We rent TIG welding cells to small fabrication shops and need our own robot for them: a floor-mounted, seven-axis welding arm, so the elbow can swing clear of clamps while the torch stays on the seam. It should carry 20 kg, centred up to 150 mm ahead of the tool face and 100 mm to one side, at 1,260 mm from the base axis to the wrist centre. Fixtures stand all round it, so no dead sector. It should return to a taught point within ±0.1 mm. The big joints should do 150 degrees a second and the wrist joints 220. Keep it under 420 mm across the shoulder and under 280 kg with the welding gear.

The torch runs at 150 A, 35% duty, with 0.8 mm cold wire. It has to find seams, because customers' parts never sit the same way twice. Welding current must stay out of the arm, and the wrist must still bend 90 degrees either way with the torch on. Bring shop air at 6 bar up to the forearm, and give people something beside the wrist to tie a light extra hose to. Our pedestals have four M16 anchors on a 280 mm square and two 12 mm pins 310 mm apart. The tool face is ISO 9409-1-63-4-M6. Drives sit in a separate cabinet on 200 V three-phase.

These get hard use: grinding dust, spatter, new operators and a forklift move between hires. If a joint runs into the end of its travel at full speed, I want to lose a cheap part, not a casting. It must hold its pose when power drops, and any motor must be changeable with the robot still bolted down. We'd build about 200 a year. It's a mid-priced machine: spend money on accuracy and repair, not on looks.

The designer's answer:

**What the load does to each joint**

The payload weighs 196 N. At full stretch the wrist centre is 1,110 mm from the shoulder, and the payload's centre up to 1,110 + 297 = 1,407 mm, which gives 276 N m. I estimate the moving links, with what they carry, at 37, 14, 25, 15 and 5 kg from shoulder to wrist. They add about 480 N m, so the shoulder holds about 755 N m. The elbow holds about 235 N m: 158 from the payload, the rest from forearm and wrist. The arm roll sees the same when the arm lies flat with the elbow bent sideways. With the payload 297 mm from the bend axis, the bend and the forearm roll each need about 61 N m and the twist 20 N m.

The swivel carries no gravity torque, but turns about 100 kg m² at full stretch.

**Where the seventh axis goes**

A rail under the base could move the elbow, but it would shift the whole robot and give up the pedestal pattern. I put a roll joint in the upper arm, 426 mm above the shoulder. The skeleton is 150 mm out to the shoulder, 600 mm to the elbow, then a 100 mm offset and 500 mm to the wrist: 150 + 600 + 510 = 1,260 mm. The elbow reaches that line at 11 degrees from straight, inside its travel of 10 to 136.

**Reducers that don't lose the seam**

A planetary gearbox with one arc minute of play moves the wrist 0.37 mm at full reach. So the swivel, shoulder, arm roll and elbow get cycloidal reducers, and the three wrist axes strain wave units.

Three joints are hollow for cables, with the motor beside the axis on a spur pair. Each tooth is thinned by 0.1 mm. On the swivel that is 0.2 / 55 / 36.75 × 1,260 = 0.12 mm at the wrist on reversal, so precise points need approaching from one side. The reducer's own lost motion, which its supplier must state, adds to that.

**Motors against loads**

The 2 kW shoulder motor gives 6.37 × 110 × 44/30 × 0.8 = 820 N m, against 755 held. The elbow has 290 N m against 235, the arm roll 260 against 235, the forearm roll 98 and the bend 82 against 61, and the twist 44 against 20. The swivel's 1,150 N m peak reaches 150 degrees a second in about 0.23 s.

The shoulder's peak of 2,450 N m goes through twelve M10 screws on a 124 mm circle: 3.3 kN each, held by friction of about 50 × 0.15 = 7.5 kN. If the wrist is blocked, that peak also tilts the arm-roll bearing with 2,450 × 684 / 1,110 = 1.5 kN m, which the supplier must confirm.

**A narrow shoulder**

A shoulder motor in line with its reducer would start 118 mm from the centre and be 195 mm long. With the other side that makes about 495 mm. Laid across the back of the turret and driving by an 8 mm pitch belt, it fits inside 366 mm over the cover screws. The belt pulls 6.37 / 0.038 = 170 N at rated torque. A separate bearing beside the large pulley keeps that pull off the reducer's input.

**Iron below, aluminium above**

The shoulder has only 65 N m in hand, and 11 kg more at the elbow would use it. Upper arm and elbow castings in iron, 2.6 times as heavy, would add more than that. So the links from the lower arm outward are A356, heat treated to T6, with general walls of 7 to 9 mm on the four large ones. The base is grey iron. The turret is ductile iron, because the crash stops strike it.

At 200 a year, hollow links suit sand casting: patterns are affordable, and milling from solid would waste most of the block. The castings need draft, 3 mm of stock on machined faces, and windows that support the cores and later give access. Lids are laser-cut sheet. Shafts, guides and flanges are turned, and the spur gears hobbed in 42CrMo4.

**A wrist with no wires in it**

A twist motor in the wrist would take its power and encoder cables across the bend, next to the arc. Instead, both 400 W motors sit in the forearm. One belt drives the bend reducer. The other turns a cross shaft on the bend axis, and a mitre pair turns the corner. The price is that bending drags the twist round, which the controller must correct.

**Cables through a full turn**

The harness runs through guide tubes of 33, 28 and 23 mm bore at the three hollow joints, and through 68 mm trunnions at shoulder and elbow. It is clamped either side of each joint. In the tubes the wires lie loose and greased, so each can twist by itself. They are wear parts. A 4 mm air hose runs with them to the forearm.

The welding cable stays outside. It carries 150 × √0.35 = 89 A continuous, in 25 mm². A laminate disc, flanged bushes and a ceramic pin insulate the tool bracket. A seam camera and a force sensor find the joint. An 8 mm rod beside the wrist takes the extra hose.

**Ends of travel**

A fixed finger and lug, each about 20 mm wide at 150 mm radius, would cost the swivel 15 degrees. A dog that swings on a pin lets it travel 180 degrees each way and stop at 182.

Swivel and shoulder land on aluminium cups, 22 mm across with a 2 mm wall. One should fold at about 25 kN over 21 mm, taking 520 J. At the drives' 170 degrees a second the loaded arm brings about 440 J to the swivel and 320 J to the shoulder. The motor rotors' energy comes on top, and must fit into the 80 and 200 J left. The elbow brings about 70 J, and its rotor and reducer input, 0.00036 kg m² at 454 rad/s, add about 37 J. Urethane pads that fit there would take only 75 J. So the elbow lands on cups of the same section, which should stop it within 107 / 25 = 4.3 mm. All this holds only if the drives cut out on contact: at peak torque they press a cup with up to 17 of its 25 kN. Their trip time and the falling load have to be worked in before release. The elbow's cups are 22 mm tall, so that they clear the housing's drum and it still opens to 11 degrees.

**Assembly and repair**

The robot goes together from the base up. At each reducer a pilot centres the next link and a dowel clocks it. The lower arm and elbow housing drop into their forks with 2 mm of play a side. Paired 4 mm holes across each joint take a gauge, so a fitter can reset zero after a crash.

The swivel motor drops into a well in the sole, tips back and leaves through the connector panel's window. Two motors are awkward. For the elbow's, the elbow housing must be lifted out of its fork. The arm roll's goes in from above with its gear case, so the upper arm comes off first.

**Check against the brief**

- Seven axes, 1,260 mm reach: met.
- 20 kg at the stated offset: met on motor torque at the elbow and wrist. The shoulder has 8% in hand and the arm roll 10%, both on estimated weights; to be checked by weighing the links with their new stops. Bearing moments to be confirmed.
- ±0.1 mm: to be tested, approaching from one side.
- Speed: met, 170 degrees a second on the big joints, 250 to 300 at the wrist. The fastest motor runs at 4,800 rpm of its 5,000. Lifting the full load at full stretch at 150 degrees a second takes 755 × 2.62 / 0.8 = 2.5 kW from the 2 kW shoulder motor, and 235 × 2.62 / 0.8 = 0.77 kW from the elbow's 0.75, so only in short moves.
- No dead sector: met, ±180 degrees.
- Shoulder width: met, 366 mm of 420. Mass: met, 236 kg of 280 with tool, estimated.
- Torch, wire and seam finding: fitted; weld quality to be tested.
- Welding current kept out: insulated, to be tested.
- Bend with torch on: the controller allows 90 degrees either way, and hoses and feeder crowd the forearm only at about 105; to be tested. It limits the twist to ±180, because a swinging dog can stop no more.
- Air at the forearm and hose support: met.
- Pedestal, tool face and supply: met, with 18 mm holes on a 280 mm square, two of 12 mm 310 apart, four M6 on a 63 mm circle and 200 V motors.
- Dust and spatter: sealed covers, to be tested.
- New operators: the cell's fence, gate switch and stop buttons are not in the model; their safety circuit is still to be designed.
- Crash stops: to be tested on swivel, shoulder and elbow. Missed on the other four axes, which have only the controller's limits. Each needs a stop with a cheap part that gives way, the bend's between 90 and 105 degrees, before the feeder meets the forearm; their weight eats into the shoulder's 65 N m and the arm roll's 25.
- Holding without power: every motor has a brake. The shoulder's must hold at least 755 / 161 = 4.7 N m; to be tested. It is bought for 1.5 times that, 7 N m, to allow for wear. The other orders must name a holding torque too: above 235 / 103 = 2.3 N m at the arm roll, 235 / 153 = 1.5 at the elbow and 61 / 96 = 0.6 at the wrist.
- Motor changes while bolted down: met with the arm propped, as each brake comes out with its motor; slow at the arm roll and elbow, where a hoist must carry the links that come off, up to 14 + 25 + 15 + 5 + 6 = 65 kg with the tool. A telescopic steel prop with a strapped cradle, rated for 3 kN, comes with every robot: under the elbow of the level arm it bears 755 / 0.6 = 1,260 N.
- Forklift moves: missed until two lifting brackets are worked out, which are not part of the arm; four M12 holes in the turret take them. They must come with every robot, worked out for the brief's 280 kg, as the new stops add to the estimated 236, and closed round the forks.
- Price at 200 a year: not costed; it needs quotes before castings are ordered.

The four missing stops, the lifting brackets and the prop are not in the model that follows. Please hire out no robot until it has the brackets, the prop and a working safety circuit and its shoulder brake has passed its test, and order no castings until the new stops are drawn and the quotes are in.

design.py (build123d, millimetres) builds the pieces and their assembly, and ends with product, the parts list, where each made piece names the folder of its shop programs. Part 1 of 5:

FILE: design.py
"""Seven-axis welding robot arm, 20 kg payload, 1260 mm reach, with a TIG torch."""

import math
from collections import namedtuple
from functools import cache

from build123d import *


UP, DOWN = (Align.CENTER, Align.CENTER, Align.MIN), (Align.CENTER, Align.CENTER, Align.MAX)
CUT = Mode.SUBTRACT
WAYS = {"+X": (1, 0, 0), "-X": (-1, 0, 0), "+Y": (0, 1, 0), "-Y": (0, -1, 0), "+Z": (0, 0, 1), "-Z": (0, 0, -1)}


def facing(origin, normal, x="+X"):
    """A frame on a face: its z is the face's normal."""
    return Plane(origin, x_dir=WAYS.get(x, x), z_dir=WAYS.get(normal, normal)).location


def polar(radius, angle):
    return radius * math.cos(math.radians(angle)), radius * math.sin(math.radians(angle))


def ring(circle, count, start=0):
    return tuple(polar(circle / 2, start + 360 * k / count) for k in range(count))


def grid(xs, ys):
    return tuple((x, y) for x in xs for y in ys)


def corners(x0, x1, y0, y1, r):
    return (x0 + r, y0 + r, r), (x1 - r, y0 + r, r), (x1 - r, y1 - r, r), (x0 + r, y1 - r, r)


def flipped(spots):
    """Spots of a side view, as a face on the far side has them."""
    return tuple((x, -y) for x, y in spots)


# ---------------------------------------------------------------- skeleton and pose
SHOULDER_OUT, SHOULDER_HIGH = 150, 500
UPPER_ARM, ELBOW_OFFSET, FOREARM, FLANGE_OUT = 600, 100, 500, 130
LEAN, FOLD, BEND = 28, 98, 70  # upper arm back from upright; elbow from straight; wrist down
LEAN_LIMITS, FOLD_LIMITS, OVERRUN, FOLD_OVERRUN = (-55, 120), (10, 136), 2, 1  # the controller's limits, and the angles past them at which the stops meet

FLOOR = Location()  # base and turret: z is the swivel axis
LOWER = Pos(SHOULDER_OUT, 0, SHOULDER_HIGH) * Rot(0, -LEAN, 0)  # z runs up the arm
UPPER = LOWER * Pos(0, 0, UPPER_ARM)  # origin on the elbow axis
ELBOW = UPPER * Rot(0, FOLD - 90, 0)  # x runs along the forearm
FORE = ELBOW * Pos(FOREARM, 0, ELBOW_OFFSET)  # origin at the wrist centre
WRIST = FORE * Rot(0, BEND, 0)  # x is the twist axis

# The A356 links are solution treated and aged to T6 before they are machined; their process sheets leave this out
STOCK = 3  # on the machined faces of castings; the patterns' inside corners are drawn without their fillets
LEAD_IN = 0.5
EDGE_BREAK = 0.3  # a chamfer mill runs round the castings' machined faces; the chamfer is not drawn
CAST_EDGE = 0.8  # the pattern's chamfer on the open edges of ribs, lugs and cheeks
SLIP, PRESS, LIGHT_PRESS = 0.03, 0.02, 0.01  # clearance of a pilot; interference of a press fit and of a bearing seat
FLOAT_FIT, HUB_FIT = 0.015, 0.005  # clearance of the ring that slides in a floating bearing, and of a keyed hub

# ---------------------------------------------------------------- screws
# Cap screws are class 12.9. Threads get locking sealant, and covers a bead of liquid gasket; neither is drawn
PITCH = {3: 0.5, 4: 0.7, 5: 0.8, 6: 1, 8: 1.25, 10: 1.5, 12: 1.75}
TAP_DRILL = {3: 2.5, 4: 3.3, 5: 4.2, 6: 5, 8: 6.8, 10: 8.5, 12: 10.2}
CLEARANCE = {3: 3.4, 4: 4.5, 5: 5.5, 6: 6.6, 8: 9, 10: 11}
CAP_HEAD = {3: (5.5, 2.5), 4: (7, 3), 5: (8.5, 4), 6: (10, 5), 8: (13, 6), 10: (16, 8)}  # ISO 4762: across, key
BUTTON_HEAD = {4: (7.6, 2.2, 2.5), 5: (9.5, 2.75, 3)}  # ISO 7380: across, high, key
SUNK_HEAD = {5: (11.2, 3), 8: (17.92, 5)}  # ISO 10642: across, key
WASHER = {4: (4.3, 8, 0.5), 5: (5.3, 10, 1), 6: (6.4, 17, 3), 8: (8.4, 16, 1.6)}  # 300 HV, on slots and where screws bear on cast aluminium or laminate: bore, outside, thick

Bolts = namedtuple("Bolts", "seat spots m grip length kind washer", defaults=["Screw", 0])  # seat: the tapped face; washer: its thickness
Bore = namedtuple("Bore", "seat steps lead", defaults=[0])  # steps: (diameter, depth) from the face inward; lead: the step with the lead-in

# ---------------------------------------------------------------- bought drives
Plug = namedtuple("Plug", "name across along deep")
MEGA_FIT, MINI_FIT, MICRO_FIT = Plug("Mega-Fit 2x3", 13, 18.4, 11), Plug("Mini-Fit 2x3", 9.6, 13.8, 9), Plug("Micro-Fit 2x4", 6.9, 12.9, 6)
Motor = namedtuple("Motor", "side flange stator brake encoder pilot circle m shaft reach key key_from neck plug", defaults=[MINI_FIT])  # neck: from the face to the shaft's shoulder
SWIVEL_MOTOR = Motor(100, 10, 113, 37, 30, 95, 115, 8, 19, 34.5, 6, 9, 8, MEGA_FIT)  # 1.5 kW
SHOULDER_MOTOR = SWIVEL_MOTOR._replace(stator=128, shaft=24, reach=47, key=8, key_from=17, neck=16)  # 2 kW; its shaft bears 680 N at its end
ARM_MOTOR = Motor(80, 8, 96, 36, 28, 70, 90, 5, 16, 27.5, 5, 6, 5)  # 1 kW
ELBOW_MOTOR = Motor(100, 10, 58, 28, 24, 95, 115, 8, 16, 45, 5, 22, 3)  # 750 W, flat
WRIST_MOTOR = Motor(60, 8, 70, 34, 26, 50, 70, 4, 14, 27, 5, 5.5, 4.5)  # 400 W
NECK_STEP = 6  # a motor shaft's shoulder, on the diameter
ShaftEnd = namedtuple("ShaftEnd", "across thick m length depth")  # an end washer and its screw clamp a hub against the shaft's shoulder; depth: of the tapped centre
SMALL_END, LARGE_END = ShaftEnd(25, 3.5, 5, 12, 12), ShaftEnd(36, 6, 8, 20, 18)  # tightened to 6 and 25 N m

Reducer = namedtuple("Reducer", "flange thick circle m body depth high out out_circle out_count out_m shaft bore hub hub_circle hub_m hub_depth")
SWIVEL_UNIT = Reducer(250, 20, 230, 10, 200, 36, 36, 176, 140, 12, 10, 58, 48, 76, 62, 5, 42)
SHOULDER_UNIT = Reducer(236, 20, 214, 10, 186, 36, 34, 156, 124, 12, 10, 56, 24, 0, 42, 5, 26)  # driven through its output side
ARM_UNIT = Reducer(181, 16, 166, 6, 148, 26, 32, 130, 105, 12, 8, 50, 42, 64, 53, 4, 32)
ELBOW_UNIT = Reducer(190, 16, 172, 8, 150, 34, 30, 130, 105, 12, 8, 30, 16, 0, 0, 0, 42)  # the lip seal runs on its input hub, so the motor's key never meets it
ROLL_UNIT = Reducer(147, 11, 132, 5, 115, 32.5, 25, 97, 72, 12, 5, 44, 36, 54, 45, 4, 39.5)
BEND_UNIT = Reducer(115, 9, 102, 4, 90, 27.5, 21, 76, 57, 12, 4, 35, 29, 42, 35.5, 3, 33.5)
TWIST_UNIT = Reducer(95, 8, 84, 3, 74, 25.5, 19, 62, 50, 8, 4, 26, 21, 34, 27.5, 3, 31.5)
PILOT_DEPTH, SOCKET_DEPTH, SOCKET_STEP = 2, 6, 6  # an output's pilot in its link; the socket in its middle
FORK_PILOT, FORK_PLAY = 3, 2  # the pilot in a fork's cheek; the play on each side while a link is lowered into the fork
CRANK_COLLAR = 6  # a sealed unit's own bearings locate its input; drawn as a collar
ORING_CORD, ORING_DOWN = 2, 10
MOTOR_ORING, PILOT_ORING, SQUEEZED = (52, 2), (WRIST_MOTOR.pilot, 1.5), 0.8  # bore and cord: on the face of a gear case's motor, and round the roll motor's pilot
DOWEL, DOWEL_LENGTH, SMALL_DOWEL = 8, 20, (4, 10)
DOWEL_TRAVEL = 2  # a dowel that only clocks its piece sits in a slot, so much longer than wide, which points at the pilot or at the first dowel
PULL_DOWEL = (DOWEL, DOWEL_LENGTH, 5, 8)  # ISO 8735, with its thread and that one's depth: a screw draws it back out of a fork's cheek

Pair = namedtuple("Pair", "module pinion wheel width hub")  # spur gears ahead of a hollow reducer
SWIVEL_PAIR, ARM_PAIR, ROLL_PAIR = Pair(2, 20, 55, 16, 34), Pair(1.5, 21, 59, 12, 27), Pair(1.5, 30, 42, 12, 28.5)
BACKLASH, PINION_HUB = 0.1, 9
Tube = namedtuple("Tube", "outside inside seal")  # cable guide in a hollow reducer, and its lip seal
SWIVEL_TUBE, ARM_TUBE, ROLL_TUBE = Tube(40, 33, 52), Tube(35, 28, 47), Tube(30, 23, 42)
SEAL_WIDTH, SEAL_CONE = 7, (1.8, 5)  # the 20 degree cone on a guide's nose, which opens the lip: rise and length

Tooth = namedtuple("Tooth", "pitch land back root depth crest")  # ISO 13050 H grooves; root and crest are their radii
HTD_5M, HTD_8M, GROOVE_FLANK = Tooth(5, 0.57, 1.1, 1.6, 2.2, 0.5), Tooth(8, 0.69, 1.6, 2.65, 3.5, 0.8), 6
Belt = namedtuple("Belt", "driver driven teeth width tooth")
SHOULDER_BELT = Belt(30, 44, 95, 20, HTD_8M)  # pulls 170 N at rated torque and 500 N at peak, 36 mm from the motor's face
BEND_BELT, TWIST_BELT = Belt(30, 36, 117, 9, HTD_5M), Belt(30, 36, 145, 9, HTD_5M)
PULLEY_HUB, PULLEY_FLANGE = 8, 1


def centres(pair):
    return pair.module * (pair.pinion + pair.wheel) / 2


def pitch_radius(belt, teeth):
    return teeth * belt.tooth.pitch / (2 * math.pi)


def tip_radius(belt, teeth):
    return pitch_radius(belt, teeth) - belt.tooth.land


def span(belt):
    """Distance between a belt's pulleys."""
    free = (belt.teeth - (belt.driver + belt.driven) / 2) * belt.tooth.pitch
    return (free + math.sqrt(free**2 - 8 * pitch_radius(belt, belt.driven - belt.driver) ** 2)) / 4


def case_bolts(seat, unit, length, extra=0, kind="Screw"):
    return Bolts(seat, ring(unit.circle, 12), unit.m, unit.thick + extra, length, kind)


def output_bolts(seat, unit, grip, length):
    return Bolts(seat * Pos(0, 0, unit.high), ring(unit.out_circle, unit.out_count, 180 / unit.out_count), unit.out_m, grip, length)


def washered(bolts):
    return bolts._replace(washer=WASHER[bolts.m][2])


def output_dowel(bolts):
    """The dowel that clocks a link on its reducer, between two of the screws: place, diameter and length"""
    return bolts.seat * Pos(math.hypot(*bolts.spots[0]), 0), *((DOWEL, DOWEL_LENGTH) if bolts.m >= 8 else SMALL_DOWEL)


def output_slot(bolts):
    """A link's blind slot for that dowel: its mouth, with x along the radius, the dowel's diameter and the depth."""
    place, d, length = output_dowel(bolts)
    return place * Rot(180, 0, 0), d, length / 2 + 1


def second_dowel(spots):
    """The mouth of the slot for the second of two dowels, in an underside; its x points at the first."""
    first, second = map(Vector, spots)
    return facing(second, "-Z", tuple(first - second))


def struck(seat, turn):
    """A face of the fixed link, in the frame of the link that has turned to its stop."""
    return Rot(0, -turn, 0) * seat


def hub_seat(seat, unit):
    return seat * (facing((0, 0, -unit.hub_depth), "-Z") if unit.hub else Pos(0, 0, unit.high - SOCKET_DEPTH - 1))


def hub_bolts(seat, unit, grip, length):
    return Bolts(hub_seat(seat, unit), ring(unit.hub_circle, 6), unit.hub_m, grip, length)


def motor_bolts(place, motor, length):
    return Bolts(place * Rot(180, 0, 0), ring(motor.circle, 4, 45), motor.m, motor.flange, length)


def shaft_end(motor):
    return LARGE_END if motor is SHOULDER_MOTOR else SMALL_END


def single(seat, m, grip, length, kind="Screw"):
    return Bolts(seat, ((0, 0),), m, grip, length, kind)


# Outlines are bands laid anticlockwise round discs (x, y, radius); a negative radius is a hollow.
# ---------------------------------------------------------------- base and swivel
FOOT_SIDE, FOOT_HIGH, FOOT_CORNER, ANCHOR_SQUARE, ANCHOR_HOLE, ANCHOR_SEAT, ANCHOR_SINK = 340, 22, 32, 280, 18, 36, 2
COLUMN_R, BASE_TOP, BASE_WALL, BASE_FLOOR, BASE_DECK = 135, 210, 10, 14, 28
FOOT_PINS, CLAMP_HOLE, RELIEF = grid((-155, 155), (-70, 70)), 8, (14, 4)  # holes that also hold an iron casting on the mill
FOOT_DOWEL, FOOT_DOWELS = 12, ((-155, 0), (155, 0))  # reamed for the cell's two locating pins
WELL_END, HOOD, HOOD_HALF = 215, ((151, 181), (128.5, 209)), 53  # the swivel motor drops into a well in the sole, tips back under a hood and leaves by the panel's window
BOX_HALF, BOX_OUT, BOX_TOP = 116, 245, 194  # connector box
SWIVEL_CASE = facing((0, 0, BASE_TOP), "+Z", "+Y")  # x points at the motor
GearCase = namedtuple("GearCase", "radius high floor room circle m grip length unit motor pair tube ports washer", defaults=[0])
SWIVEL_GEARS = GearCase(COLUMN_R, 76, 14, 178, 230, 10, 30, 45, SWIVEL_UNIT, SWIVEL_MOTOR, SWIVEL_PAIR, SWIVEL_TUBE, (60, -60))
ARM_GEARS = GearCase(103, 59, 12, 116, 176, 8, 31, 50, ARM_UNIT, ARM_MOTOR, ARM_PAIR, ARM_TUBE, (60, 150), WASHER[8][2])
GREASE_WAY = 49
NECK_BAND = 1.5  # the arm gear case's flange stands proud between the neck's two seams
STOP_LUG, STOP_LUG_OUT = ((-10.5, -8, 1), (10.5, -8, 1), (0, 64, 10)), 162  # on the front of the swivel gear case
PANEL_WIDE, PANEL_HIGH, PANEL_THICK = 216, 160, 4
GASKET, GASKET_GAP = 2, 1.6  # free, and squeezed by a fifth
PANEL = facing((0, BOX_OUT + GASKET_GAP, 108), "+Y", "-X")
PANEL_WINDOW = (186, 130)
PANEL_BOLTS = Bolts(PANEL * Pos(0, 0, -GASKET_GAP), grid((-100, 100), (-66, 0, 66)), 5, PANEL_THICK + GASKET_GAP, 12, "Cover screw")
Socket = namedtuple("Socket", "at wide high holes")  # heavy-duty panel housings, sizes 24 B and 6 B
POWER_SOCKET, SIGNAL_SOCKET = Socket((24, -38), 108, 35, (130, 32)), Socket((-70, -24), 35, 48, (32, 70))
AIR_PORT, AIR_BARB = (84, 4), 14  # the air line's inlet; from a coupling's seat to the end of its hose barb
BOARD_WIDE, BOARD_HIGH, BOARD_THICK, BOARD_HOLES, STANDOFF = 150, 46, 1.6, grid((-70, 0, 70), (-18, 18)), 10
BOARD_AT, CELL_PEGS = (0, 40), ((-58.25, 17), (-11.75, 5))
LOCK_WASHER = (5.3, 10, 0.6)  # DIN 6798 A
EARTH_BOLT = single(facing((82, 200, 54), "+Y"), 5, LOCK_WASHER[2] + 1, 10)
PANEL_EARTH_BOLTS = Bolts(PANEL * Rot(180, 0, 0), grid((-20, 60), (2,)), 5, EARTH_BOLT.grip, 8)  # for the cable screens and the panel's own bond
BOARD = PANEL * facing((*BOARD_AT, -STANDOFF), "-Z", "-X")


def gear_case_bolts(seat, case):
    return Bolts(seat, ring(case.circle, 12, 15)[1:-1], case.m, case.grip, case.length, washer=case.washer)


def dowel_spots(case):
    return tuple(polar(case.circle / 2, a) for a in (90, 240))


def grease_ports(case):
    """Inlet and outlet on the far side of a gear case."""
    return [single(Rot(0, 0, a) * facing((case.radius - 0.7, 0, case.floor + 10), "+X", "+Y"), 6, 0, 6) for a in case.ports]


SWIVEL_SEAT = SWIVEL_CASE * Pos(0, 0, SWIVEL_GEARS.high)
SWIVEL_DRIVE = SWIVEL_CASE * Pos(centres(SWIVEL_PAIR), 0, 0) * Rot(0, 0, -90)
SWIVEL_CASE_BOLTS = gear_case_bolts(SWIVEL_CASE, SWIVEL_GEARS)

# ---------------------------------------------------------------- turret and shoulder
TURRET_FOOT = BASE_TOP + SWIVEL_GEARS.high + SWIVEL_UNIT.high - PILOT_DEPTH
TURRET_FLOOR, CHEEK_IN, CHEEK_OUT, BELT_FLOOR, CABLE_FLOOR, RIM, COVER = 344, 97, 177, 118, 112, 13, 3
CHEEK_ROOT = ((-104, 375, 24), (146, 496, 132), (152, 498, 132), (152, 502, 132), (148, 503, 132), (70, 480, 106), (-106, 443, 28), (-114, 400, 20))
CHEEK_FACE = ((-90, 388, 18), (85, 452, 82), (190, 462, 52), (190, 540, 52), (150, 538, 61), (50, 470, 86), (-110, 441, 18), (-112, 410, 16))
CHEEK_WEB = (10, 106, 338, 370, 3)  # side view; under its overhang the near cheek stands on the foot at its full thickness
SHOULDER_COVER = ((-90, 389, 18), (85, 453, 82), (190, 462, 51), (190, 540, 51), (150, 538, 60), (50, 470, 85), (-90, 445, 18))
CABLE_COVER = ((-100, 380, 36), (50, 386, 42), (SHOULDER_OUT, SHOULDER_HIGH, 76), (-100, 447, 36))
CABLE_WINDOW = ((-106, 369, 14), (40, 367, 12), (-10, 455, 12), (-106, 453, 14))
MOTOR_PAD = ((-82, 399, 30), (-14, 392, 30), (-24, 420, 30), (-50, 432, 30), (-82, 432, 30))
MOTOR_WELL = ((-107, 375, 12), (1, 375, 16), (12, 399, 16), (1, 423, 16), (-23, 455, 12), (-107, 455, 12))  # sinks the motor's plate toward the belt
DECK_LINE, TURRET_FRONT = ((-134, 470), (5, 470), (80, 358)), 100  # underside of the deck cover, which slides out along its slope
DECK_THICK, DECK_HALF, DECK_RADIUS, DECK_PLUG, DECK_PLUG_AT, DECK_PORT_AT = 2, CHEEK_IN - 2, 2, 25, (-72, 40), (-36, -6)
DECK_TOP = Pos(0, 0, DECK_LINE[0][1] + DECK_THICK)
SEAL_LEG, SEAL_GRIP, SEAL_LIP = 1, 4, 2.3  # rubber edging on the cover's sides and toe; it presses on the cheeks and the sill
DECK_LUG = ((-4, 455, 4), (4, 455, 4), (3, 468, 2), (-6, 468, 2))  # two carry the cover's knee, between the ways to the swivel's screws
DECK_SHELF = (*DECK_LUG[:3], (-12, 468, 2))  # a lug's outer half
DECK_GUSSET = ((-4, 455, 4.5), (18, 432, 4), (25, 428, 3), (3, 465.5, 3), (-10, 465.5, 3))  # roots each lug in its cheek, under the seal
DECK_LUG_Y, DECK_LUG_HALF = 78, 12
TROUGH = (-120, 78)
CHEEK_HOLES = tuple(polar(85, a) for a in (-40, 40, 180))  # hold the casting on the mill
SHOULDER_COVER_BOLTS = Bolts(facing((0, -CHEEK_OUT, 0), "-Y"), ((-99, 452), (-46, 494), (10, 537), (81, 568), (149, 591), (229, 562), (231, 444), (150, 399), (76, 377.5), (-8, 377.5), (-98, 381)), 5, COVER, 12, "Cover screw")
CABLE_COVER_SPOTS = ((-129.5, 440), (-129.5, 385), (-60, 350.5), (50, 350.5), (146, 411.5), (219.5, 500), (150, 569.5), (40, 532.5), (-50, 498))
CABLE_COVER_BOLTS = Bolts(facing((0, CHEEK_OUT, 0), "+Y"), flipped(CABLE_COVER_SPOTS), 5, COVER, 12, "Cover screw")
DECK_BOLTS = Bolts(facing((-127, 0, DECK_LINE[0][1]), "+Z"), grid((0,), (-66, 0, 66)), 5, DECK_THICK, 10, "Cover screw")
# The stops of swivel and shoulder are aluminium cups. One folds at about 25 kN over 21 mm and so takes 520 J; it is renewed after a crash.
# The drives' peak torque presses it with 17 kN at most. Folded, it still stands 5 above its screw's head
CUP_D, CUP_WALL, CUP_FLOOR, CUP_LONG = 22, 2, 5, 36
REAR_CUP_BOLT = single(facing((-3, -DECK_LUG_Y, DECK_LINE[0][1]), "+Z"), 5, DECK_THICK + CUP_FLOOR, 16)
KNEE_BOLT = single(Pos(0, 2 * DECK_LUG_Y) * REAR_CUP_BOLT.seat, 5, DECK_THICK, 10, "Cover screw")
FRONT_CUP_BOLT, FRONT_CUP_HALF = single(facing((112, 0, 342), "+X", "+Y"), 5, CUP_FLOOR, 12), 32
FRONT_NOTCH = corners(FRONT_CUP_BOLT.seat.position.X, 160, -50, 50, 10)  # in the turret's rim, so that the arm can follow the cup
SPARE_HOLE = single(facing((-117, -CHEEK_OUT, 428), "-Y"), 10, 0, 14)
LIFTING_XS, LIFTING_Z, LIFTING_LUG = (-90, 110), 331, 28  # two fork-lift brackets bolt on here, evenly about the centre of mass
LIFTING_HOLES = [Bolts(facing((0, side * COLUMN_R, LIFTING_Z), way), grid(LIFTING_XS, (0,)), 12, 0, 20) for side, way in ((-1, "-Y"), (1, "+Y"))]
# The swivel's stop: a dog hangs on the turret's back. The gear case's lug swings it on to a cup 2 degrees past half a turn either way.
# The cups lie between pin and finger, so the finger bears 12 kN and the pin 13 kN while one folds
DOG_SEAT, DOG_PAD = facing((-139, 0, 412), "-X", "-Y"), (26, -76, 24)  # the pad: half width, bottom and top
DOG_HUB, DOG_FINGER, DOG_SHOULDER, DOG_THICK, DOG_PLAY, DOG_SWING = (0, 0, 20), (0, -152, 10), (30, -44, 10), 20, 0.3, 12.5
DOG_PIN, DOG_BORE = (16, 40, LARGE_END.m, LARGE_END.depth), 16.5  # ISO 8735: diameter, length, thread and its depth
DOG_CUP_DROP, DOG_CUP_OUT = 64, 84  # from the pin to a cup's seat
DOG_CUP_BOLTS = [single(DOG_SEAT * facing((side * DOG_CUP_OUT, -DOG_CUP_DROP, DOG_THICK / 2), way, "+Y"), 5, CUP_FLOOR, 12) for side, way in ((-1, "+X"), (1, "-X"))]
DOG_EAR, DOG_EAR_THICK, DOG_EAR_CORNER = (-162, -122, 335, 376, 3), 20, 6  # side view; the radius at the root of its milled face
SWIVEL_OUT_BOLTS = output_bolts(SWIVEL_SEAT, SWIVEL_UNIT, 20, 35)
TURRET_PILOT = Bore(facing((0, 0, TURRET_FOOT), "-Z"), ((SWIVEL_UNIT.out, PILOT_DEPTH), (38, 26)))
SHOULDER_FACE = -96
SHOULDER_SEAT = facing((0, SHOULDER_FACE + SHOULDER_UNIT.high, 0), "-Y")  # in the lower arm
AT_SHOULDER = Pos(SHOULDER_OUT, 0, SHOULDER_HIGH)
SHOULDER_OUTPUT = AT_SHOULDER * SHOULDER_SEAT * Rot(0, 0, 210)  # its dowel lies toward the motor, clear of the cover's rim
SHOULDER_OUT_BOLTS = output_bolts(SHOULDER_OUTPUT, SHOULDER_UNIT, 12, 30)  # the heads lie flush, under the belt
SHOULDER_PILOT = Bore(AT_SHOULDER * facing((0, SHOULDER_FACE + FORK_PILOT, 0), "+Y"), ((SHOULDER_UNIT.out, FORK_PILOT), (92, 27)))
STUB_BEARING = (25, 47, 12)  # 6005, beside the large pulley: it takes the belt's pull off the reducer's input
CARRIER_BORE = Bore(AT_SHOULDER * facing((0, -BELT_FLOOR, 0), "-Y"), ((96, STUB_BEARING[2]),))
TRUNNION_FLANGE, TRUNNION_THICK, TRUNNION_FIT, TRUNNION_NECK, TRUNNION_BORE = 112, 8, 85, 20, 68
TRUNNION_SPOTS, JACKING_SPOTS = ring(99, 6), ring(99, 2, 90)
SIDE_BEARING, END_FLOAT = (80, 100, 10), 0.5  # 6816; the reducer locates the joint, so the second bearing slides on its trunnion
SHOULDER_TRUNNION = AT_SHOULDER * facing((0, CABLE_FLOOR - 2, 0), "+Y")
SHOULDER_TRUNNION_BOLTS = Bolts(SHOULDER_TRUNNION, TRUNNION_SPOTS, 6, TRUNNION_THICK, 20)
SHOULDER_BELT_RISE, SHOULDER_BELT_Y, PAD_FACE, SHOULDER_PLATE_THICK = 21.5, -132, -106, 10
SHOULDER_RUN = AT_SHOULDER * facing((0, SHOULDER_BELT_Y, 0), "-Y") * Rot(0, 0, SHOULDER_BELT_RISE) * Pos(-span(SHOULDER_BELT), 0, 0)
SHOULDER_DRIVE = facing((SHOULDER_RUN.position.X, PAD_FACE + SHOULDER_PLATE_THICK, SHOULDER_RUN.position.Z), "-Y")
BELT_WAY_END = (35, 3)  # from the belt's middle, and its inset there: room to slip the belt over the end of the motor's pulley
SHOULDER_PLATE = ((-40, -40, 10), (64, -38, 12), (75, -16, 14), (64, 8, 14), (40, 40, 10), (-40, 40, 10))
SHOULDER_SLOTS, SLOT_TRAVEL = ((63, 7), (62, -38), (72, -16)), 4
SHOULDER_PLATE_BOLTS = washered(Bolts(SHOULDER_DRIVE * facing((0, 0, SHOULDER_PLATE_THICK), "-Z"), flipped(SHOULDER_SLOTS), 8, SHOULDER_PLATE_THICK, 25))
PLATE_EDGE, TURRET_BACK = facing((-SHOULDER_MOTOR.side / 2, -28, SHOULDER_PLATE_THICK / 2), "-X", "+Y"), DECK_LINE[0][0] + 1
DRAW_BOLT = single(SHOULDER_DRIVE * PLATE_EDGE, 5, (SHOULDER_DRIVE * PLATE_EDGE).position.X - TURRET_BACK, 25)  # tensions the belt from outside

# ---------------------------------------------------------------- lower arm and arm roll
BARREL_R, BARREL_FAR_R, LOWER_HALF, LOWER_TOP, LOWER_FRONT, LOWER_WALL, LOWER_DECK = 130, 100, 90, 335, 142, 9, 27
LOWER_ROWS = (  # z, front, front half width, then the discs of one side: fore, aft and back
    (0, 112, 66, (40, 48, 40), (-37, 40, 48), (-27, 0, 60)),
    (115, 147, 72, (52, 48, 40), (-37, 40, 48), (-27, 0, 60)),
    (225, 147, 70, (46, 44, 46), (-42, 36, 54), (-32, 0, 70)),
    (LOWER_TOP + STOCK, 147, 66, (3, 3, 100), (-1, 3, 100), (-3, 0, 100.5)),
)
ARM_CASE = Pos(0, 0, LOWER_TOP)
ARM_SEAT = ARM_CASE * Pos(0, 0, ARM_GEARS.high)
ARM_DRIVE = ARM_CASE * Pos(centres(ARM_PAIR), 0, 0) * Rot(0, 0, 90)
ARM_CASE_BOLTS = gear_case_bolts(ARM_CASE, ARM_GEARS)
SHOULDER_CASE_BOLTS = case_bolts(SHOULDER_SEAT, SHOULDER_UNIT, 40)
SHOULDER_SINK = LOWER_HALF + SHOULDER_SEAT.position.Y
SHOULDER_BORE = Bore(facing((0, -LOWER_HALF, 0), "-Y"), ((SHOULDER_UNIT.flange + 8, SHOULDER_SINK), (SHOULDER_UNIT.body, SHOULDER_SINK + 32)), 1)
BEARING_STEPS = ((SIDE_BEARING[1] - LIGHT_PRESS, SIDE_BEARING[2] + END_FLOAT), (94, 18))
LOWER_BEARING_BORE = Bore(facing((0, LOWER_HALF, 0), "+Y"), BEARING_STEPS)
LID = 2
FRONT_LID, FRONT_WINDOW = (124, 160), (92, 128)
FRONT_LID_BOLTS = Bolts(facing((LOWER_FRONT, 0, 200), "+X", "+Y"), grid((-54, 54), (-72, -24, 24, 72)), 5, LID, 10, "Cover screw")
SLOPE, SLOPE_LID, SLOPE_WINDOW = 36, (116, 52), (84, 22)
SLOPE_LID_BOLTS = Bolts(Pos(LOWER_FRONT, 0, 288) * Rot(0, -SLOPE, 0) * facing((0, 0, 28), "+X", "+Y"), grid((-51, 51), (-19, 0, 19)), 5, LID, 10, "Cover screw")
STOP_BOSS, BOSS_WIDE, LID_SILL = (120, 158, 60, 114, 5), 68, 117  # side view; the lid's seat is faced down to the sill
BACK_PAD = ((-84, 135, 5), (-70, 235, 5), (-109, 235, 5))  # a wedge that runs out toward the shoulder
BACK_HOLLOW = ((-78, 148, 5), (-66, 226, 5), (-100, 228, 3))  # cores it out
COLLAR_R, COLLAR_SPAN = 146, (-35, 62)
STRIKER = struck(AT_SHOULDER.inverse() * FRONT_CUP_BOLT.seat, LEAN_LIMITS[1] + OVERRUN) * facing((0, 0, CUP_LONG), "-Z")  # lands square on the front cup
STRIKER_LAND, STRIKER_WALL, BALL_R = (-16, 30), 20, 8  # its milled face, from the barrel outward
HEEL = struck(AT_SHOULDER.inverse() * DECK_TOP * Pos(REAR_CUP_BOLT.seat.position.X, 0, CUP_LONG), LEAN_LIMITS[0] - OVERRUN)
HEEL_RIB, HEEL_HALF = ((-12, 3, 3), (40, 3, 3), (-12, 50, 3)), 89  # across the arm's back: it lands on the rear cup

# ---------------------------------------------------------------- upper arm and elbow
UPPER_FOOT = LOWER_TOP + ARM_GEARS.high + ARM_UNIT.high - PILOT_DEPTH - UPPER_ARM
UPPER_FOOT_R, UPPER_FLOOR, UPPER_WALL, CROTCH, FORK_NEAR, FORK_FAR = 92, -156, 8, -107, -91, 149
UPPER_ROWS = ((0, 92, 68, -152, 19), (92, 89, 64, -146, 19), (CHEEK_OUT + STOCK, 78, 55, -111, 18))  # y, top radius, corner x, z and radius
ELBOW_COVER = ((-55, -111, 17), (55, -111, 17), (0, 0, 77))
ELBOW_COVER_SPOTS = (*(polar(71, a) for a in (0, 60, 120, 180)), (-68, -62), (68, -62), (-63, -119), (63, -119), (0, -122))
ELBOW_COVER_BOLTS = [Bolts(facing((0, -CHEEK_OUT, 0), "-Y"), ELBOW_COVER_SPOTS, 4, COVER, 10, "Cover screw"), Bolts(facing((0, CHEEK_OUT, 0), "+Y", "-X"), ELBOW_COVER_SPOTS, 4, COVER, 10, "Cover screw")]
ARM_OUT_BOLTS = washered(output_bolts(Pos(0, 0, -UPPER_ARM) * ARM_SEAT, ARM_UNIT, 16, 30))
UPPER_PILOT = Bore(facing((0, 0, UPPER_FOOT), "-Z"), ((ARM_UNIT.out, PILOT_DEPTH), (40, 22)))
CROTCH_LID, CROTCH_WINDOW = (156, 164), (126, 148)
CROTCH_LID_BOLTS = Bolts(facing((0, -4, CROTCH), "+Z"), grid((-71, 71), (-55, 55)), 4, LID, 10, "Cover screw")
ELBOW_CUP_LONG = 22  # a shorter crush cup, which clears the drum; it takes 107 J in 4.3 mm, and its screw's head lies 12 under its rim
ELBOW_CUP_BOLTS = [single(facing((x, 98, CROTCH), "+Z", "+Y"), 5, CUP_FLOOR, 12) for x in (-70, 70)]
CUP_BED = 16  # the crotch's wall under each cup
CROTCH_LAND = (-86, 122)  # faced for the lid and the cups
NECK_BAR, NECK_BAR_BOLTS = (84, 16), Bolts(facing((UPPER_FOOT_R + 1, 0, -150), "+X", "+Y"), grid((-30, 30), (0,)), 5, 6, 16)  # carries the arm roll's zero hole
ELBOW_SEAT = facing((0, FORK_FAR + FORK_PILOT - ELBOW_UNIT.high, 0), "+Y", "-X")
ELBOW_OUT_BOLTS = washered(output_bolts(ELBOW_SEAT, ELBOW_UNIT, 13, 30))
ELBOW_PILOT = Bore(facing((0, FORK_FAR, 0), "-Y"), ((ELBOW_UNIT.out, FORK_PILOT),))
ELBOW_HEAD_ROOM = Bore(facing((0, CHEEK_OUT, 0), "+Y"), ((124, 12), (80, CHEEK_OUT - FORK_FAR + 1)))
ELBOW_TRUNNION = facing((0, FORK_NEAR - 13, 0), "-Y")
ELBOW_TRUNNION_BOLTS = Bolts(ELBOW_TRUNNION, TRUNNION_SPOTS, 6, TRUNNION_THICK, 20)
FORK_WALL = 15
ARM_EARTH_BOLT = EARTH_BOLT._replace(seat=facing((-38, FORK_NEAR - FORK_WALL, -70), "-Y"))  # this link has no motor to earth it

# ---------------------------------------------------------------- elbow housing and forearm roll
HOUSING = ((0, 0, 90), (20, 174, 30), (-150, 174, 30), (-150, 114, 30), (-124, 49, -35))
HOUSING_HALF, HOUSING_ROUND, HOUSING_WALL, HOUSING_NEAR, HOUSING_BACK, NECK_R, DRUM_R = 76, 20, 8, -84, -116, 86, 97
ELBOW_CASE_BOLTS = case_bolts(ELBOW_SEAT, ELBOW_UNIT, 35)
ELBOW_BORE = Bore(ELBOW_SEAT, ((ELBOW_UNIT.body, 26),))
HOUSING_BEARING_BORE = Bore(facing((0, HOUSING_NEAR, 0), "-Y"), BEARING_STEPS)
ADAPTER_D, ADAPTER_THICK, ADAPTER_PILOT = 148, 16, 100
ADAPTER_BOLTS = Bolts(ELBOW_SEAT * facing((0, 0, -ELBOW_UNIT.depth), "-Z"), ring(132, 6), 6, 9, 20)
ELBOW_DRIVE = ELBOW_SEAT * Pos(0, 0, -ELBOW_UNIT.depth - ADAPTER_THICK)
ROLL_FACE, ROLL_WALL = 110, 44
ROLL_SEAT = facing((ROLL_FACE, 0, ELBOW_OFFSET), "+X", "+Z")
ROLL_DRIVE = facing((ROLL_WALL, 0, ELBOW_OFFSET + centres(ROLL_PAIR)), "+X", "-Y")
ROLL_BORE = Bore(ROLL_SEAT, ((ROLL_UNIT.body, 33), (72, 55), (ROLL_TUBE.seal, 55 + SEAL_WIDTH), (ROLL_TUBE.outside + 3, 70)))
ROLL_PINION_BORE = Bore(ROLL_DRIVE * Rot(180, 0, 0), ((PILOT_ORING[0] + 4, SQUEEZED * PILOT_ORING[1]), (WRIST_MOTOR.pilot, 30), (SMALL_END.across + 5, 33.5)), 1)
MOTOR_SEAT = (63, 62, 10)
ROLL_MOTOR_PAD = (62, 61, 10)  # cast under that seat; it walls the pilot's O-ring all round
ROLL_SCREW_RIB, ROLL_SCREW_RIB_HALF = (36, 61, 160, 187, 4), 32  # side view; it covers the roll motor's upper screws where neck and body meet
ROLL_CASE_BOLTS = case_bolts(ROLL_SEAT, ROLL_UNIT, 25)
ROLL_MOTOR_BOLTS = motor_bolts(ROLL_DRIVE, WRIST_MOTOR, 16)
ROLL_GREASE = [single(facing((66, side * (NECK_R - 2), ELBOW_OFFSET), way), 6, 0, 6) for side, way in ((1, "+Y"), (-1, "-Y"))]
TAIL = facing((HOUSING_BACK, 0, 144), "-X", "-Y")  # x across, y up
TAIL_FLANGE, TAIL_LONG, TAIL_WALL, TAIL_LEDGE, TAIL_TOP_HALF = (150, 118, 7), 60, 4, 22, 48
TAIL_BOLTS = [Bolts(TAIL, grid((-62, 62), (40,)), 5, TAIL_FLANGE[2], 16), Bolts(TAIL, grid((-60, 60), (-34,)), 5, 31, 40)]
TAIL_WINDOW = (104, 107)
ACCESS_HOLE = 9
HORNS = [struck(Pos(bolts.seat.position.X, 0, CROTCH + ELBOW_CUP_LONG), fold + sign * FOLD_OVERRUN - 90) for bolts, fold, sign in zip(ELBOW_CUP_BOLTS, FOLD_LIMITS, (-1, 1))]
HORN, HORN_END = ((-11, 3, 3), (12, 3, 3), (12, 46, 3), (-24, 22, 3)), 118  # two on the drum land on the elbow's cups
SIDE_PAD, PLUG_PAD, SIDE_HOLE = (-26, 14, 148, 188, 4), (54, 78, 86, 122, 4), facing((-63, -HOUSING_HALF, 121), "-Y")
NECK_LAND = ROLL_UNIT.flange + 7
TOOL_SOCKET, SOCKET_THREAD = Pos(24, -2, TAIL_LONG), (16, 1.5)  # M12 panel socket in the tail cap

# ---------------------------------------------------------------- forearm and wrist
SPACER_D, SPACER_THICK = 146, 11
FORE_BACK = ROLL_FACE + ROLL_UNIT.high + SPACER_THICK - FOREARM
FORE_R, FORE_HALF, FORE_WALL, SLOT_HALF, SLOT_END, WEB, PLATE_FLOOR, POCKET_R, BOSS_R, BOSS_HALF = 74, 84, 7, 51, -165, 58, 74, 59, 64, 44
FORE_OUTLINE = ((FORE_BACK + 16, 16 - FORE_R, 16), (0, 0, FORE_R), (FORE_BACK + 16, FORE_R - 16, 16))
FORE_COVER_SPOTS = (*grid((-311, -215, -119, -23), (-66, 66)), *(polar(66, a) for a in (-50, 0, 50)), *grid((FORE_BACK + 8,), (-32, 32)))
FORE_COVER_FLANGE, FORE_COVER_HIGH, FORE_COVER_WALL, SCALLOP_R = 5, 26, 4, 6.5
FORE_COVER_BOLTS = [Bolts(facing((0, side * FORE_HALF, 0), way), FORE_COVER_SPOTS, 4, FORE_COVER_FLANGE, 12) for side, way in ((-1, "-Y"), (1, "+Y"))]
FORE_LID, FORE_WINDOW, FORE_LID_X, FORE_LID_Z, TOP_PLATE_THICK = (152, 140), (118, 106), -258, 76.5, 6
FORE_LID_SPOTS = grid((-68, 0, 68), (-62, 62))
TOP_PLATE_BOLTS = Bolts(facing((FORE_LID_X, 0, FORE_LID_Z), "+Z"), FORE_LID_SPOTS, 4, TOP_PLATE_THICK, 16)
BOTTOM_LID_BOLTS = Bolts(facing((FORE_LID_X, 0, -FORE_LID_Z), "-Z"), FORE_LID_SPOTS, 4, LID, 10)
TOP_PORTS = ((-50, 30), (-50, -10))
ROLL_OUT_BOLTS = washered(output_bolts(Pos(-FOREARM, 0, -ELBOW_OFFSET) * ROLL_SEAT, ROLL_UNIT, SPACER_THICK + 11, 30))
SPACER_BOLTS = ROLL_OUT_BOLTS._replace(seat=ROLL_OUT_BOLTS.seat * Pos(0, 0, SPACER_THICK))  # the same screws, where spacer and forearm meet
FORE_PILOT = Bore(facing((FORE_BACK, 0, 0), "-X", "+Z"), ((54, 16),))
KEY_WINDOW, KEY_WINDOW_D = facing((SLOT_END, 0, 0), "+X", "+Z"), 84  # lets a straight driver reach the roll screws
WINDOW_LID, WINDOW_LID_BOLTS = (106, 89), Bolts(KEY_WINDOW, grid((-45, 45), (-33, 33)), 4, LID, 10, "Cover screw")
WRIST_HALF, WRIST_R, TWIST_FACE = 42, 54, 85
BEND_SEAT = facing((0, PILOT_DEPTH - WRIST_HALF - BEND_UNIT.high, 0), "+Y")
CHEEK_SEAT = -BEND_SEAT.position.Y - BEND_UNIT.thick
CHEEK_BOLTS = [case_bolts(facing((0, side * CHEEK_SEAT, 0), way), BEND_UNIT, 16) for side, way in ((-1, "-Y"), (1, "+Y"))]
CHEEK_BORES = [Bore(b.seat * Pos(0, 0, WEB - CHEEK_SEAT), ((BEND_UNIT.flange + 1, WEB - CHEEK_SEAT), (BEND_UNIT.body, WEB - BOSS_HALF + 1)), 1) for b in CHEEK_BOLTS]
BEND_OUT_BOLTS = washered(output_bolts(BEND_SEAT, BEND_UNIT, 9, 16))
WRIST_BELT_Y, MOTOR_DROP, MOTOR_PLATE, MOTOR_SLOTS = 96, 16, (100, 64, 4), grid((-42, 42), (-20, 20))
BEND_RUN, TWIST_RUN = (facing((0, side * WRIST_BELT_Y, 0), way) * Rot(0, 0, -side * math.degrees(math.asin(MOTOR_DROP / span(belt)))) * Pos(-span(belt), 0, 0) for side, way, belt in ((-1, "-Y", BEND_BELT), (1, "+Y", TWIST_BELT)))
PLATE_BOLTS = [washered(Bolts(facing((run.position.X, side * PLATE_FLOOR, -MOTOR_DROP), way), MOTOR_SLOTS, 4, MOTOR_PLATE[2], 12)) for side, way, run in ((-1, "-Y", BEND_RUN), (1, "+Y", TWIST_RUN))]
BEND_DRIVE, TWIST_DRIVE = PLATE_BOLTS[0].seat * Rot(0, 0, 90), PLATE_BOLTS[1].seat * Rot(0, 0, -90)
TWIST_SEAT = facing((TWIST_FACE, 0, 0), "+X", "+Z")
TWIST_BORE = Bore(TWIST_SEAT, ((TWIST_UNIT.body, 26), (50, 64)))
WRIST_PILOT = Bore(facing((0, -WRIST_HALF, 0), "-Y"), ((BEND_UNIT.out, PILOT_DEPTH),))
CARTRIDGE = facing((0, WRIST_HALF, 0), "+Y")
CARTRIDGE_BORE = Bore(CARTRIDGE, ((66, 2 * WRIST_HALF - PILOT_DEPTH - BEND_OUT_BOLTS.grip),))
CARTRIDGE_BOLTS = Bolts(CARTRIDGE, ring(77, 6, 30), 4, 5, 12)
WRIST_GREASE, WRIST_GREASE_WAY = [single(facing((-45, 0, z), "-X", "+Y"), 6, 0, 6) for z in (-22, 22)], 24  # into the mitre gears' room
CAP_LONG = 23
TWIST_CASE_BOLTS = case_bolts(TWIST_SEAT, TWIST_UNIT, 25, extra=11)
CHEEK_BEARING, SHAFT_BEARING, FLANGE_SEAL = (50, 65, 7), (12, 28, 8), (60, 75, 8)  # 6810, 6001, lip seal
CHEEK_BEARING_Y, SHAFT_BEARINGS_Y = 56, (38, 72.5)
SHIM = (12.1, 18, 1)  # DIN 988: mitre gear and pulley bear on the inner rings through these
MITRE_MODULE, MITRE_TEETH, MITRE_BACK, MITRE_FRONT, MITRE_HUB, MITRE_SCREW = 2, 20, 37, 15, 28, 31
SHAFT_KEY, MITRE_KEY_AT, PULLEY_KEY_AT = (14, 4), 28, 89  # DIN 6885 A: length and width
TOOL_FACE = facing((FLANGE_OUT, 0, 0), "+X", "+Z")
FLANGE_RIM, FLANGE_RECESS, FLANGE_CIRCLE, FLANGE_DOWEL = 80, 40, 63, 6  # ISO 9409-1-63-4-M6
TWIST_OUT_BOLTS = output_bolts(TWIST_SEAT, TWIST_UNIT, 15, 20)
POST = facing((-14, 68, FORE_R - 4), "+Z")
POST_BOLT = single(POST, 8, 0, 12)
POST_NUT, POST_GAP = 4, 7  # a thin nut jams the post at its angle: its height, and that of the post's shoulder
POST_D, POST_HIGH, ROD_D, ROD_HIGH, ROD_TAIL, ROD_OUT, ROD_DOWN, ROD_TURN, ROD_BEND = 22, 48, 8, 37, 18, 178, 190, 95, 16
ROD_SPLAY, ROD_DIP, ROD_ROLL = 37, 9, 11  # splayed out, so that its knee stands 170 beside the wrist and the tool sweeps past
POST_FOOT, ROD_SEAT = POST * Pos(0, 0, POST_GAP) * Rot(0, 0, ROD_SPLAY), Pos(0, 0, ROD_HIGH) * Rot(0, ROD_DIP, 0)

# ---------------------------------------------------------------- zero holes: at an axis's zero a two-pin gauge enters the pair across its joint
ZERO_PIN, ZERO_DEPTH = 4, 5


def on_rim(radius, angle, z):
    return Rot(0, 0, angle) * facing((radius, 0, z), "+X", "+Y")


ZERO_HOLES = {
    "Swivel gear case": [on_rim(COLUMN_R - 1.7, -72, 64)],
    "Turret": [on_rim(COLUMN_R, 18, 330), AT_SHOULDER * facing((133.8, -102, 0), "+X", "+Y")],
    "Lower arm": [facing((128.7, -50, 0), "+X", "+Y")],
    "Arm gear case": [on_rim(ARM_GEARS.radius - 1.7, 0, 50)],
    "Neck bar": [Pos(0, 0, NECK_BAR_BOLTS.grip)],
    "Upper arm": [facing((-80, 163, 0), "-X", "+Y")],
    "Elbow housing": [facing((-95.6, 88, 0), "-X", "+Y"), ROLL_SEAT * on_rim(74.8, -75, -10)],
    "Roll spacer": [on_rim(SPACER_D / 2, -75, 5)],
    "Forearm": [facing((0, -78, -74.2), "-Z")],
    "Wrist body": [facing((0, -20, -53.3), "-Z")],
    "Wrist cap": [on_rim(TWIST_UNIT.flange / 2, -75, 17)],
    "Tool flange": [on_rim(FLANGE_RIM / 2, -75, 20)],
}

# ---------------------------------------------------------------- welding tool
SENSOR_D, SENSOR_THICK = 88, 16
SENSOR_BOLTS = Bolts(TOOL_FACE, ring(FLANGE_CIRCLE, 4, 45), 6, 9, 16)
BRACKET_THICK, BRACKET_WIDE, BRACKET_RADIUS, BRACKET_TURN, BRACKET_ARM, TORCH_OUT = 6, 90, 9, 50, 150, 122
BRACKET_FOOT, BRACKET_TOP, BRACKET_KNEE = -42, 72, 238
INSULATOR_THICK, SPIGOT_D, BUSH_D, BUSH_COLLAR = 3, 20, 8, (20, 2)  # disc, bushes and a ceramic pin keep welding current out of the robot
TOOL_PIN, TOOL_PIN_SPOTS = (6, 14), (polar(FLANGE_CIRCLE / 2, 22.5),)  # with the disc's spigots it locates the bracket
BRACKET_BOLTS = washered(Bolts(TOOL_FACE * Pos(0, 0, SENSOR_THICK), ring(FLANGE_CIRCLE, 4), 6, INSULATOR_THICK + BRACKET_THICK + BUSH_COLLAR[1], 25))  # tightened to 8 N m: 45 MPa on the collars
BRACKET_SEAT = BRACKET_BOLTS.seat * facing((0, 0, INSULATOR_THICK), "-Z")
FEEDER = facing((194, 0, BRACKET_TOP), "+Z")
FEEDER_SIDE, FEEDER_HEAD, FEEDER_AXIS, FEEDER_FOOT = 57, 61, 42, 5
FEED_ROLLS = (26, 42, 28, 70, 3)  # their housing, on the head's far side
FEEDER_INLET, FEEDER_OUTLET = (FEEDER * facing((34, 62, FEEDER_AXIS + side * 24), way) for side, way in ((-1, "-Z"), (1, "+Z")))
FEEDER_BOLTS = Bolts(FEEDER * Pos(0, 0, -BRACKET_THICK), grid((-12, 12), (-36, 36)), 5, BRACKET_THICK + FEEDER_FOOT, 20)
VALVE_BOX = (48, 84, 104)
BOX_FLOOR = facing((0, 0, -VALVE_BOX[2]), "-Z")
BOX_GLAND, BOX_POWER, BOX_INLET = (facing((x, -VALVE_BOX[1] / 2, z), "-Y") for x, z in ((10, -88), (10, -70), (10, -52)))
GLAND_HIGH = 14
SPOOL_BOLT = single(facing((4, VALVE_BOX[1] / 2, -66), "+Y"), 8, 0, 12)  # the stud of the spool's case, on the box's far side
SPOOL_CASE, SPOOL_OUT, FILLER_FREE = (106, 52), 3, 80  # takes an ISO 544 S 100 spool with 1 kg of 0.8 mm wire

HOSE_ARM, HOSE_ARM_BOLTS = ((-18, 33, 8), (10, 33, 8), (4, 132, 14), (-36, 138, 8), (-36, 128, 8), (-22, 106, -14), (-22, 60, -14)), Bolts(BOX_FLOOR, grid((-18, 10), (33,)), 5, 6, 16)  # holds the dress pack ahead of its glands
TORCH = Pos(BRACKET_KNEE, 0, BRACKET_TOP) * Rot(0, -BRACKET_TURN, 0) * Pos(TORCH_OUT, 0, 0)  # on top of the bracket's arm
TORCH_D, TORCH_TOP, TORCH_CAP, TORCH_TIP = 25, 47, 135, -155
TORCH_INLET = facing((-TORCH_D / 2, 0, 39), "-X", "+Y")
STICK_OUT, ARC_LENGTH = 8, 2.5
WIRE_TIP, WIRE_NOZZLE = Pos(2.5, 0, TORCH_TIP - STICK_OUT - ARC_LENGTH) * Rot(0, 45, 0) * Pos(0, 0, 10), 86  # the filler wire meets the pool's front edge, 10 beyond its nozzle
CLAMP_FRONT, CLAMP_BACK, CLAMP_WIDE, CLAMP_HIGH, CLAMP_SLIT = 28, -34, 44, 20, 3
CLAMP_BOLTS = Bolts(TORCH * Rot(180, 0, 0), grid((-25,), (-13, 13)), 5, BRACKET_THICK, 16)
CLAMP_DOWELS = grid((-14,), (-17, 17))
PINCH_BOLT = single(TORCH * facing((20, -CLAMP_SLIT / 2, CLAMP_HIGH / 2), "-Y"), 5, (CLAMP_WIDE - CLAMP_SLIT) / 2, 30)
CAMERA_BOLTS = Bolts(TORCH * Pos(-50, 0, -BRACKET_THICK), grid((0,), (-12, 12)), 5, BRACKET_THICK, 16)

# ---------------------------------------------------------------- harness clips: the seat under the screw, and the bundle
Clip = namedtuple("Clip", "seat d")
CLIP_WALL, CLIP_LEG, CLIP_WIDE = 2.3, 2, 12
BASE_CLIP = Clip(facing((-64, 149, 60), "+Y", "+Z"), 18)
SWIVEL_CLIP = Clip(facing((29, -11, 372), "+Y"), 18)
CHEEK_CLIP = Clip(facing((80, 124, 420), "+Y", (1, 0, -1)), 15)
LOWER_CLIP = Clip(facing((-10, -12, 150), "+X", "-Y"), 15)
UPPER_CLIP = Clip(facing((18, -126, -80), "-Y"), 13)
ELBOW_CLIP = Clip(facing((-40, -52, 99), "+Y", (2, 0, 3)), 13)
ROLL_CLIP = Clip(facing((-84, -20, 102), "+Y", (-1, 0, -6)), 10)
ACCESS_SEATS = [clip.seat * Pos(0, 0, HOUSING_HALF - clip.seat.position.Y) for clip in (ROLL_CLIP, ELBOW_CLIP)]
FORE_CLIP, CLIP_SPACER = Clip(facing((-280, 15, 40), "-Y", "+Z"), ROLL_CLIP.d), 30
ROLL_CLIP_BOLT, FORE_CLIP_BOLT = (single(clip.seat * Pos(0, 0, -CLIP_SPACER), 5, CLIP_SPACER + CLIP_LEG, 40) for clip in (ROLL_CLIP, FORE_CLIP))
DRESS_CLIP = Clip(facing((-8, -4 - HOUSING_HALF, 164), "-Y", (1, 0, 1)), 17)
HOSE_CLIP, HOSE_BOSS = Clip(Pos(42, -22, TAIL_LONG) * Rot(0, 0, 180), 13), 9  # on the tail cap
COIL_CLIP = Clip(BOX_FLOOR * Pos(-6, -10) * Rot(0, 0, 90), 13)  # under the valve box
TOOL_CLIP = Clip(BOX_FLOOR * facing((-36, 136, 0), "-Z", "+Y"), DRESS_CLIP.d)  # on the hose arm
GATHER_CLIP, GATHER_SEAT = Clip(facing((-50, -77, 1.5 - FORE_R), "-Z", (-1, -3, 0)), DRESS_CLIP.d), (80, 32)  # under the forearm: the loop behind it takes the roll, the coil ahead of it the wrist


def clip_bolt(clip):
    return single(clip.seat, 5, CLIP_LEG, 10)


# ================================================================ sketches and features
def outline(discs, inset=0):
    """The face inside a band laid round the discs."""
    discs = [(Vector(x, y), r - inset) for x, y, r in discs]
    runs = []
    for (a, ra), (b, rb) in zip(discs, discs[1:] + discs[:1]):
        normal = math.degrees(math.atan2((b - a).Y, (b - a).X) - math.acos((ra - rb) / (b - a).length))
        runs.append((a + Vector(polar(ra, normal)), b + Vector(polar(rb, normal)), normal))
    edges = []
    for (centre, r), (_, start, before), (end, on, after) in zip(discs, runs[-1:] + runs, runs):
        sweep = (after - before) % 360 if r > 0 else -((before - after) % 360)
        edges += [Edge.make_three_point_arc(start, centre + Vector(polar(r, before + sweep / 2)), end), Edge.make_line(end, on)]
    return Face(Wire(edges))


def oblong(wide, high, r):
    return corners(-wide / 2, wide / 2, -high / 2, high / 2, r)


def side(y, discs, inset=0):
    """An outline of the side view, set out at y."""
    return facing((0, y, 0), "-Y") * outline(discs, inset)


def level(z, discs, inset=0, seat=FLOOR):
    return seat * Pos(0, 0, z) * outline(discs, inset)


def spin(points, seat=FLOOR, mode=Mode.ADD):
    """Revolves a half section (radius, z) about the seat's z."""
    revolve(seat * Face(Wire.make_polygon([(r, 0, z) for r, z in points])), Axis(seat), mode=mode)


def boss(seat, d, high, draft=3, mode=Mode.ADD):
    """A round boss whose top is the seat; it widens downward."""
    spin([(0, 0), (d / 2, 0), (d / 2 + high * math.tan(math.radians(draft)), -high), (0, -high)], seat, mode)


def block(seat, discs, top, bottom, mode=Mode.ADD):
    extrude(level(bottom, discs, seat=seat), top - bottom, dir=Axis(seat).direction, mode=mode)


def holes(seat, spots, d, depth, above=0):
    with Locations(*[seat * Pos(x, y, above) for x, y in spots]):
        Cylinder(d / 2, depth + above, align=DOWN, mode=CUT)


def face_off(seat, wide=1400, high=1400):
    """Takes the stock off a face."""
    with Locations(seat):
        Box(wide, high, 4 * STOCK, align=UP, mode=CUT)


def tap_depths(bolts):
    """Depth of the thread, and of the drill's full diameter."""
    thread = bolts.length - bolts.grip - bolts.washer + 2.5 * PITCH[bolts.m]
    return thread, thread + 2 * PITCH[bolts.m]


def tapped(bolts):
    thread, drill = tap_depths(bolts)
    major, minor = bolts.m / 2, TAP_DRILL[bolts.m] / 2
    section = [(0, 0.5), (major, 0.5), (major, -thread), (minor, -thread), (minor, -drill), (0, -drill - minor * math.tan(math.radians(20)))]
    with Locations(*[bolts.seat * Pos(x, y) for x, y in bolts.spots]):
        add(Solid.revolve(Face(Wire.make_polygon([(r, 0, z) for r, z in section])), 360, Axis.Z), mode=CUT)


def head_seat(bolts):
    return WASHER[bolts.m][1] + 1 if bolts.washer else {3: 6, 4: 7.5, 5: 10, 6: 11, 8: 15, 10: 18}[bolts.m]


def cleared(bolts, sunk=0, through=None):
    """Clearance holes, with seats for the heads sunk so deep."""
    under_head = bolts.seat * Pos(0, 0, bolts.grip)
    holes(under_head, bolts.spots, CLEARANCE[bolts.m], (through or bolts.grip) + 0.5, 0.5)
    if sunk:
        holes(under_head, bolts.spots, head_seat(bolts), 0, sunk)


def blind_hole(seat, d, depth):
    """It ends in the drill's point."""
    spin([(0, 1), (d / 2, 1), (d / 2, -depth), (0, -depth - 0.3 * d)], seat, CUT)


def dowel_slot(mouth, d, depth):
    with BuildSketch(Plane(mouth), mode=Mode.PRIVATE) as slot:
        SlotCenterToCenter(DOWEL_TRAVEL, d + SLIP)
    extrude(slot.sketch, -depth, mode=CUT)


def dowelled(bolts, through=0):
    """A link's slot for the dowel in its reducer's output."""
    mouth, d, depth = output_slot(bolts)
    dowel_slot(mouth, d, through or depth)


def zero_holes(piece):
    for seat in ZERO_HOLES[piece]:
        blind_hole(seat, ZERO_PIN, ZERO_DEPTH)


def lug(discs, rows, place=FLOOR):
    """A side view lofted through rows (y, inset), with a cast edge at both ends."""
    (first, first_in), *between, (last, last_in) = rows
    step = math.copysign(CAST_EDGE, last - first)
    rows = (first, first_in + CAST_EDGE), (first + step, first_in), *between, (last - step, last_in), (last, last_in + CAST_EDGE)
    loft([place * side(y, discs, inset) for y, inset in rows], ruled=True)


def rib(discs, half, place=FLOOR):
    """A rib of that side view, drafted both ways from the parting."""
    lug(discs, ((-half, 0), (0, -half * math.tan(math.radians(1))), (half, 0)), place)


def relieved(seat, spots):
    """Room under a face for the heads of the screws that hold it on the mill."""
    d, depth = RELIEF
    for x, y in spots:
        spin([(0, 0), (d / 2, 0), (d / 2, -depth), (0, -depth - 0.3 * d)], seat * Pos(x, y), CUT)


def bored(bore):
    """A stepped bore with its lead-in."""
    points, z = [(0, STOCK), (bore.steps[0][0] / 2 + LEAD_IN * (bore.lead == 0), STOCK)], 0
    for k, (d, depth) in enumerate(bore.steps):
        mouth = [(d / 2 + LEAD_IN, z), (d / 2, z - LEAD_IN)] if k == bore.lead else [(d / 2, z)]
        points, z = points + mouth + [(d / 2, -depth)], -depth
    spin(points + [(0, z)], bore.seat, CUT)


def cored(bore, out=25, past=2):
    """The core of a bore: it leaves stock all round, and runs on into its print."""
    points, z = [(0, out)], out
    for k, (d, depth) in enumerate(bore.steps):
        floor = -depth - past if k == len(bore.steps) - 1 else STOCK - depth
        points, z = points + [(d / 2 - STOCK, z), (d / 2 - STOCK, floor)], floor
    spin(points + [(0, z)], bore.seat)


def trunnion_bore(seat):
    return Bore(seat * Pos(0, 0, 2), ((TRUNNION_FLANGE + 2, 2), (TRUNNION_FIT, 17)), 1)


def motor_way(case):
    """The opening that a gear case's motor hangs through."""
    half = case.motor.side / 2 + 3
    return corners(0, centres(case.pair) + half, -half, half, 10)


def motor_hatch(case):
    """The well in the sole; it is wider on the side of the motor's sockets."""
    half = case.motor.side / 2 + 4
    return corners(centres(case.pair) - half - 6, WELL_END, -half - 15, half, 10)


def hood(wall=0):
    """The slope from the deck's opening down to the connector box."""
    faces = [level(z, corners(-HOOD_HALF, HOOD_HALF, 90, y, 10), -wall) for y, z in HOOD]
    loft(faces, ruled=True)


# ================================================================ castings
@cache
def base_skin():
    with BuildPart() as skin:
        foot = oblong(FOOT_SIDE, FOOT_SIDE, FOOT_CORNER)
        loft([level(-STOCK, foot), level(FOOT_HIGH, foot, 1)], ruled=True)
        fillet(skin.edges().group_by(Axis.Z)[-1], 4)
        column = gear_case_outline(SWIVEL_GEARS)
        loft([level(10 - BASE_TOP, column, -5, SWIVEL_CASE), level(STOCK, column, 0, SWIVEL_CASE)], ruled=True)
        with BuildPart() as box:
            plan = corners(-BOX_HALF, BOX_HALF, 20, BOX_OUT + STOCK, 8)
            loft([level(-STOCK, corners(-BOX_HALF - 4, BOX_HALF + 4, 20, BOX_OUT + STOCK, 8)), level(BOX_TOP, plan)], ruled=True)
            fillet(box.edges().group_by(Axis.Z)[-1], 4)
        hood(BASE_WALL + 2)
    return skin.part
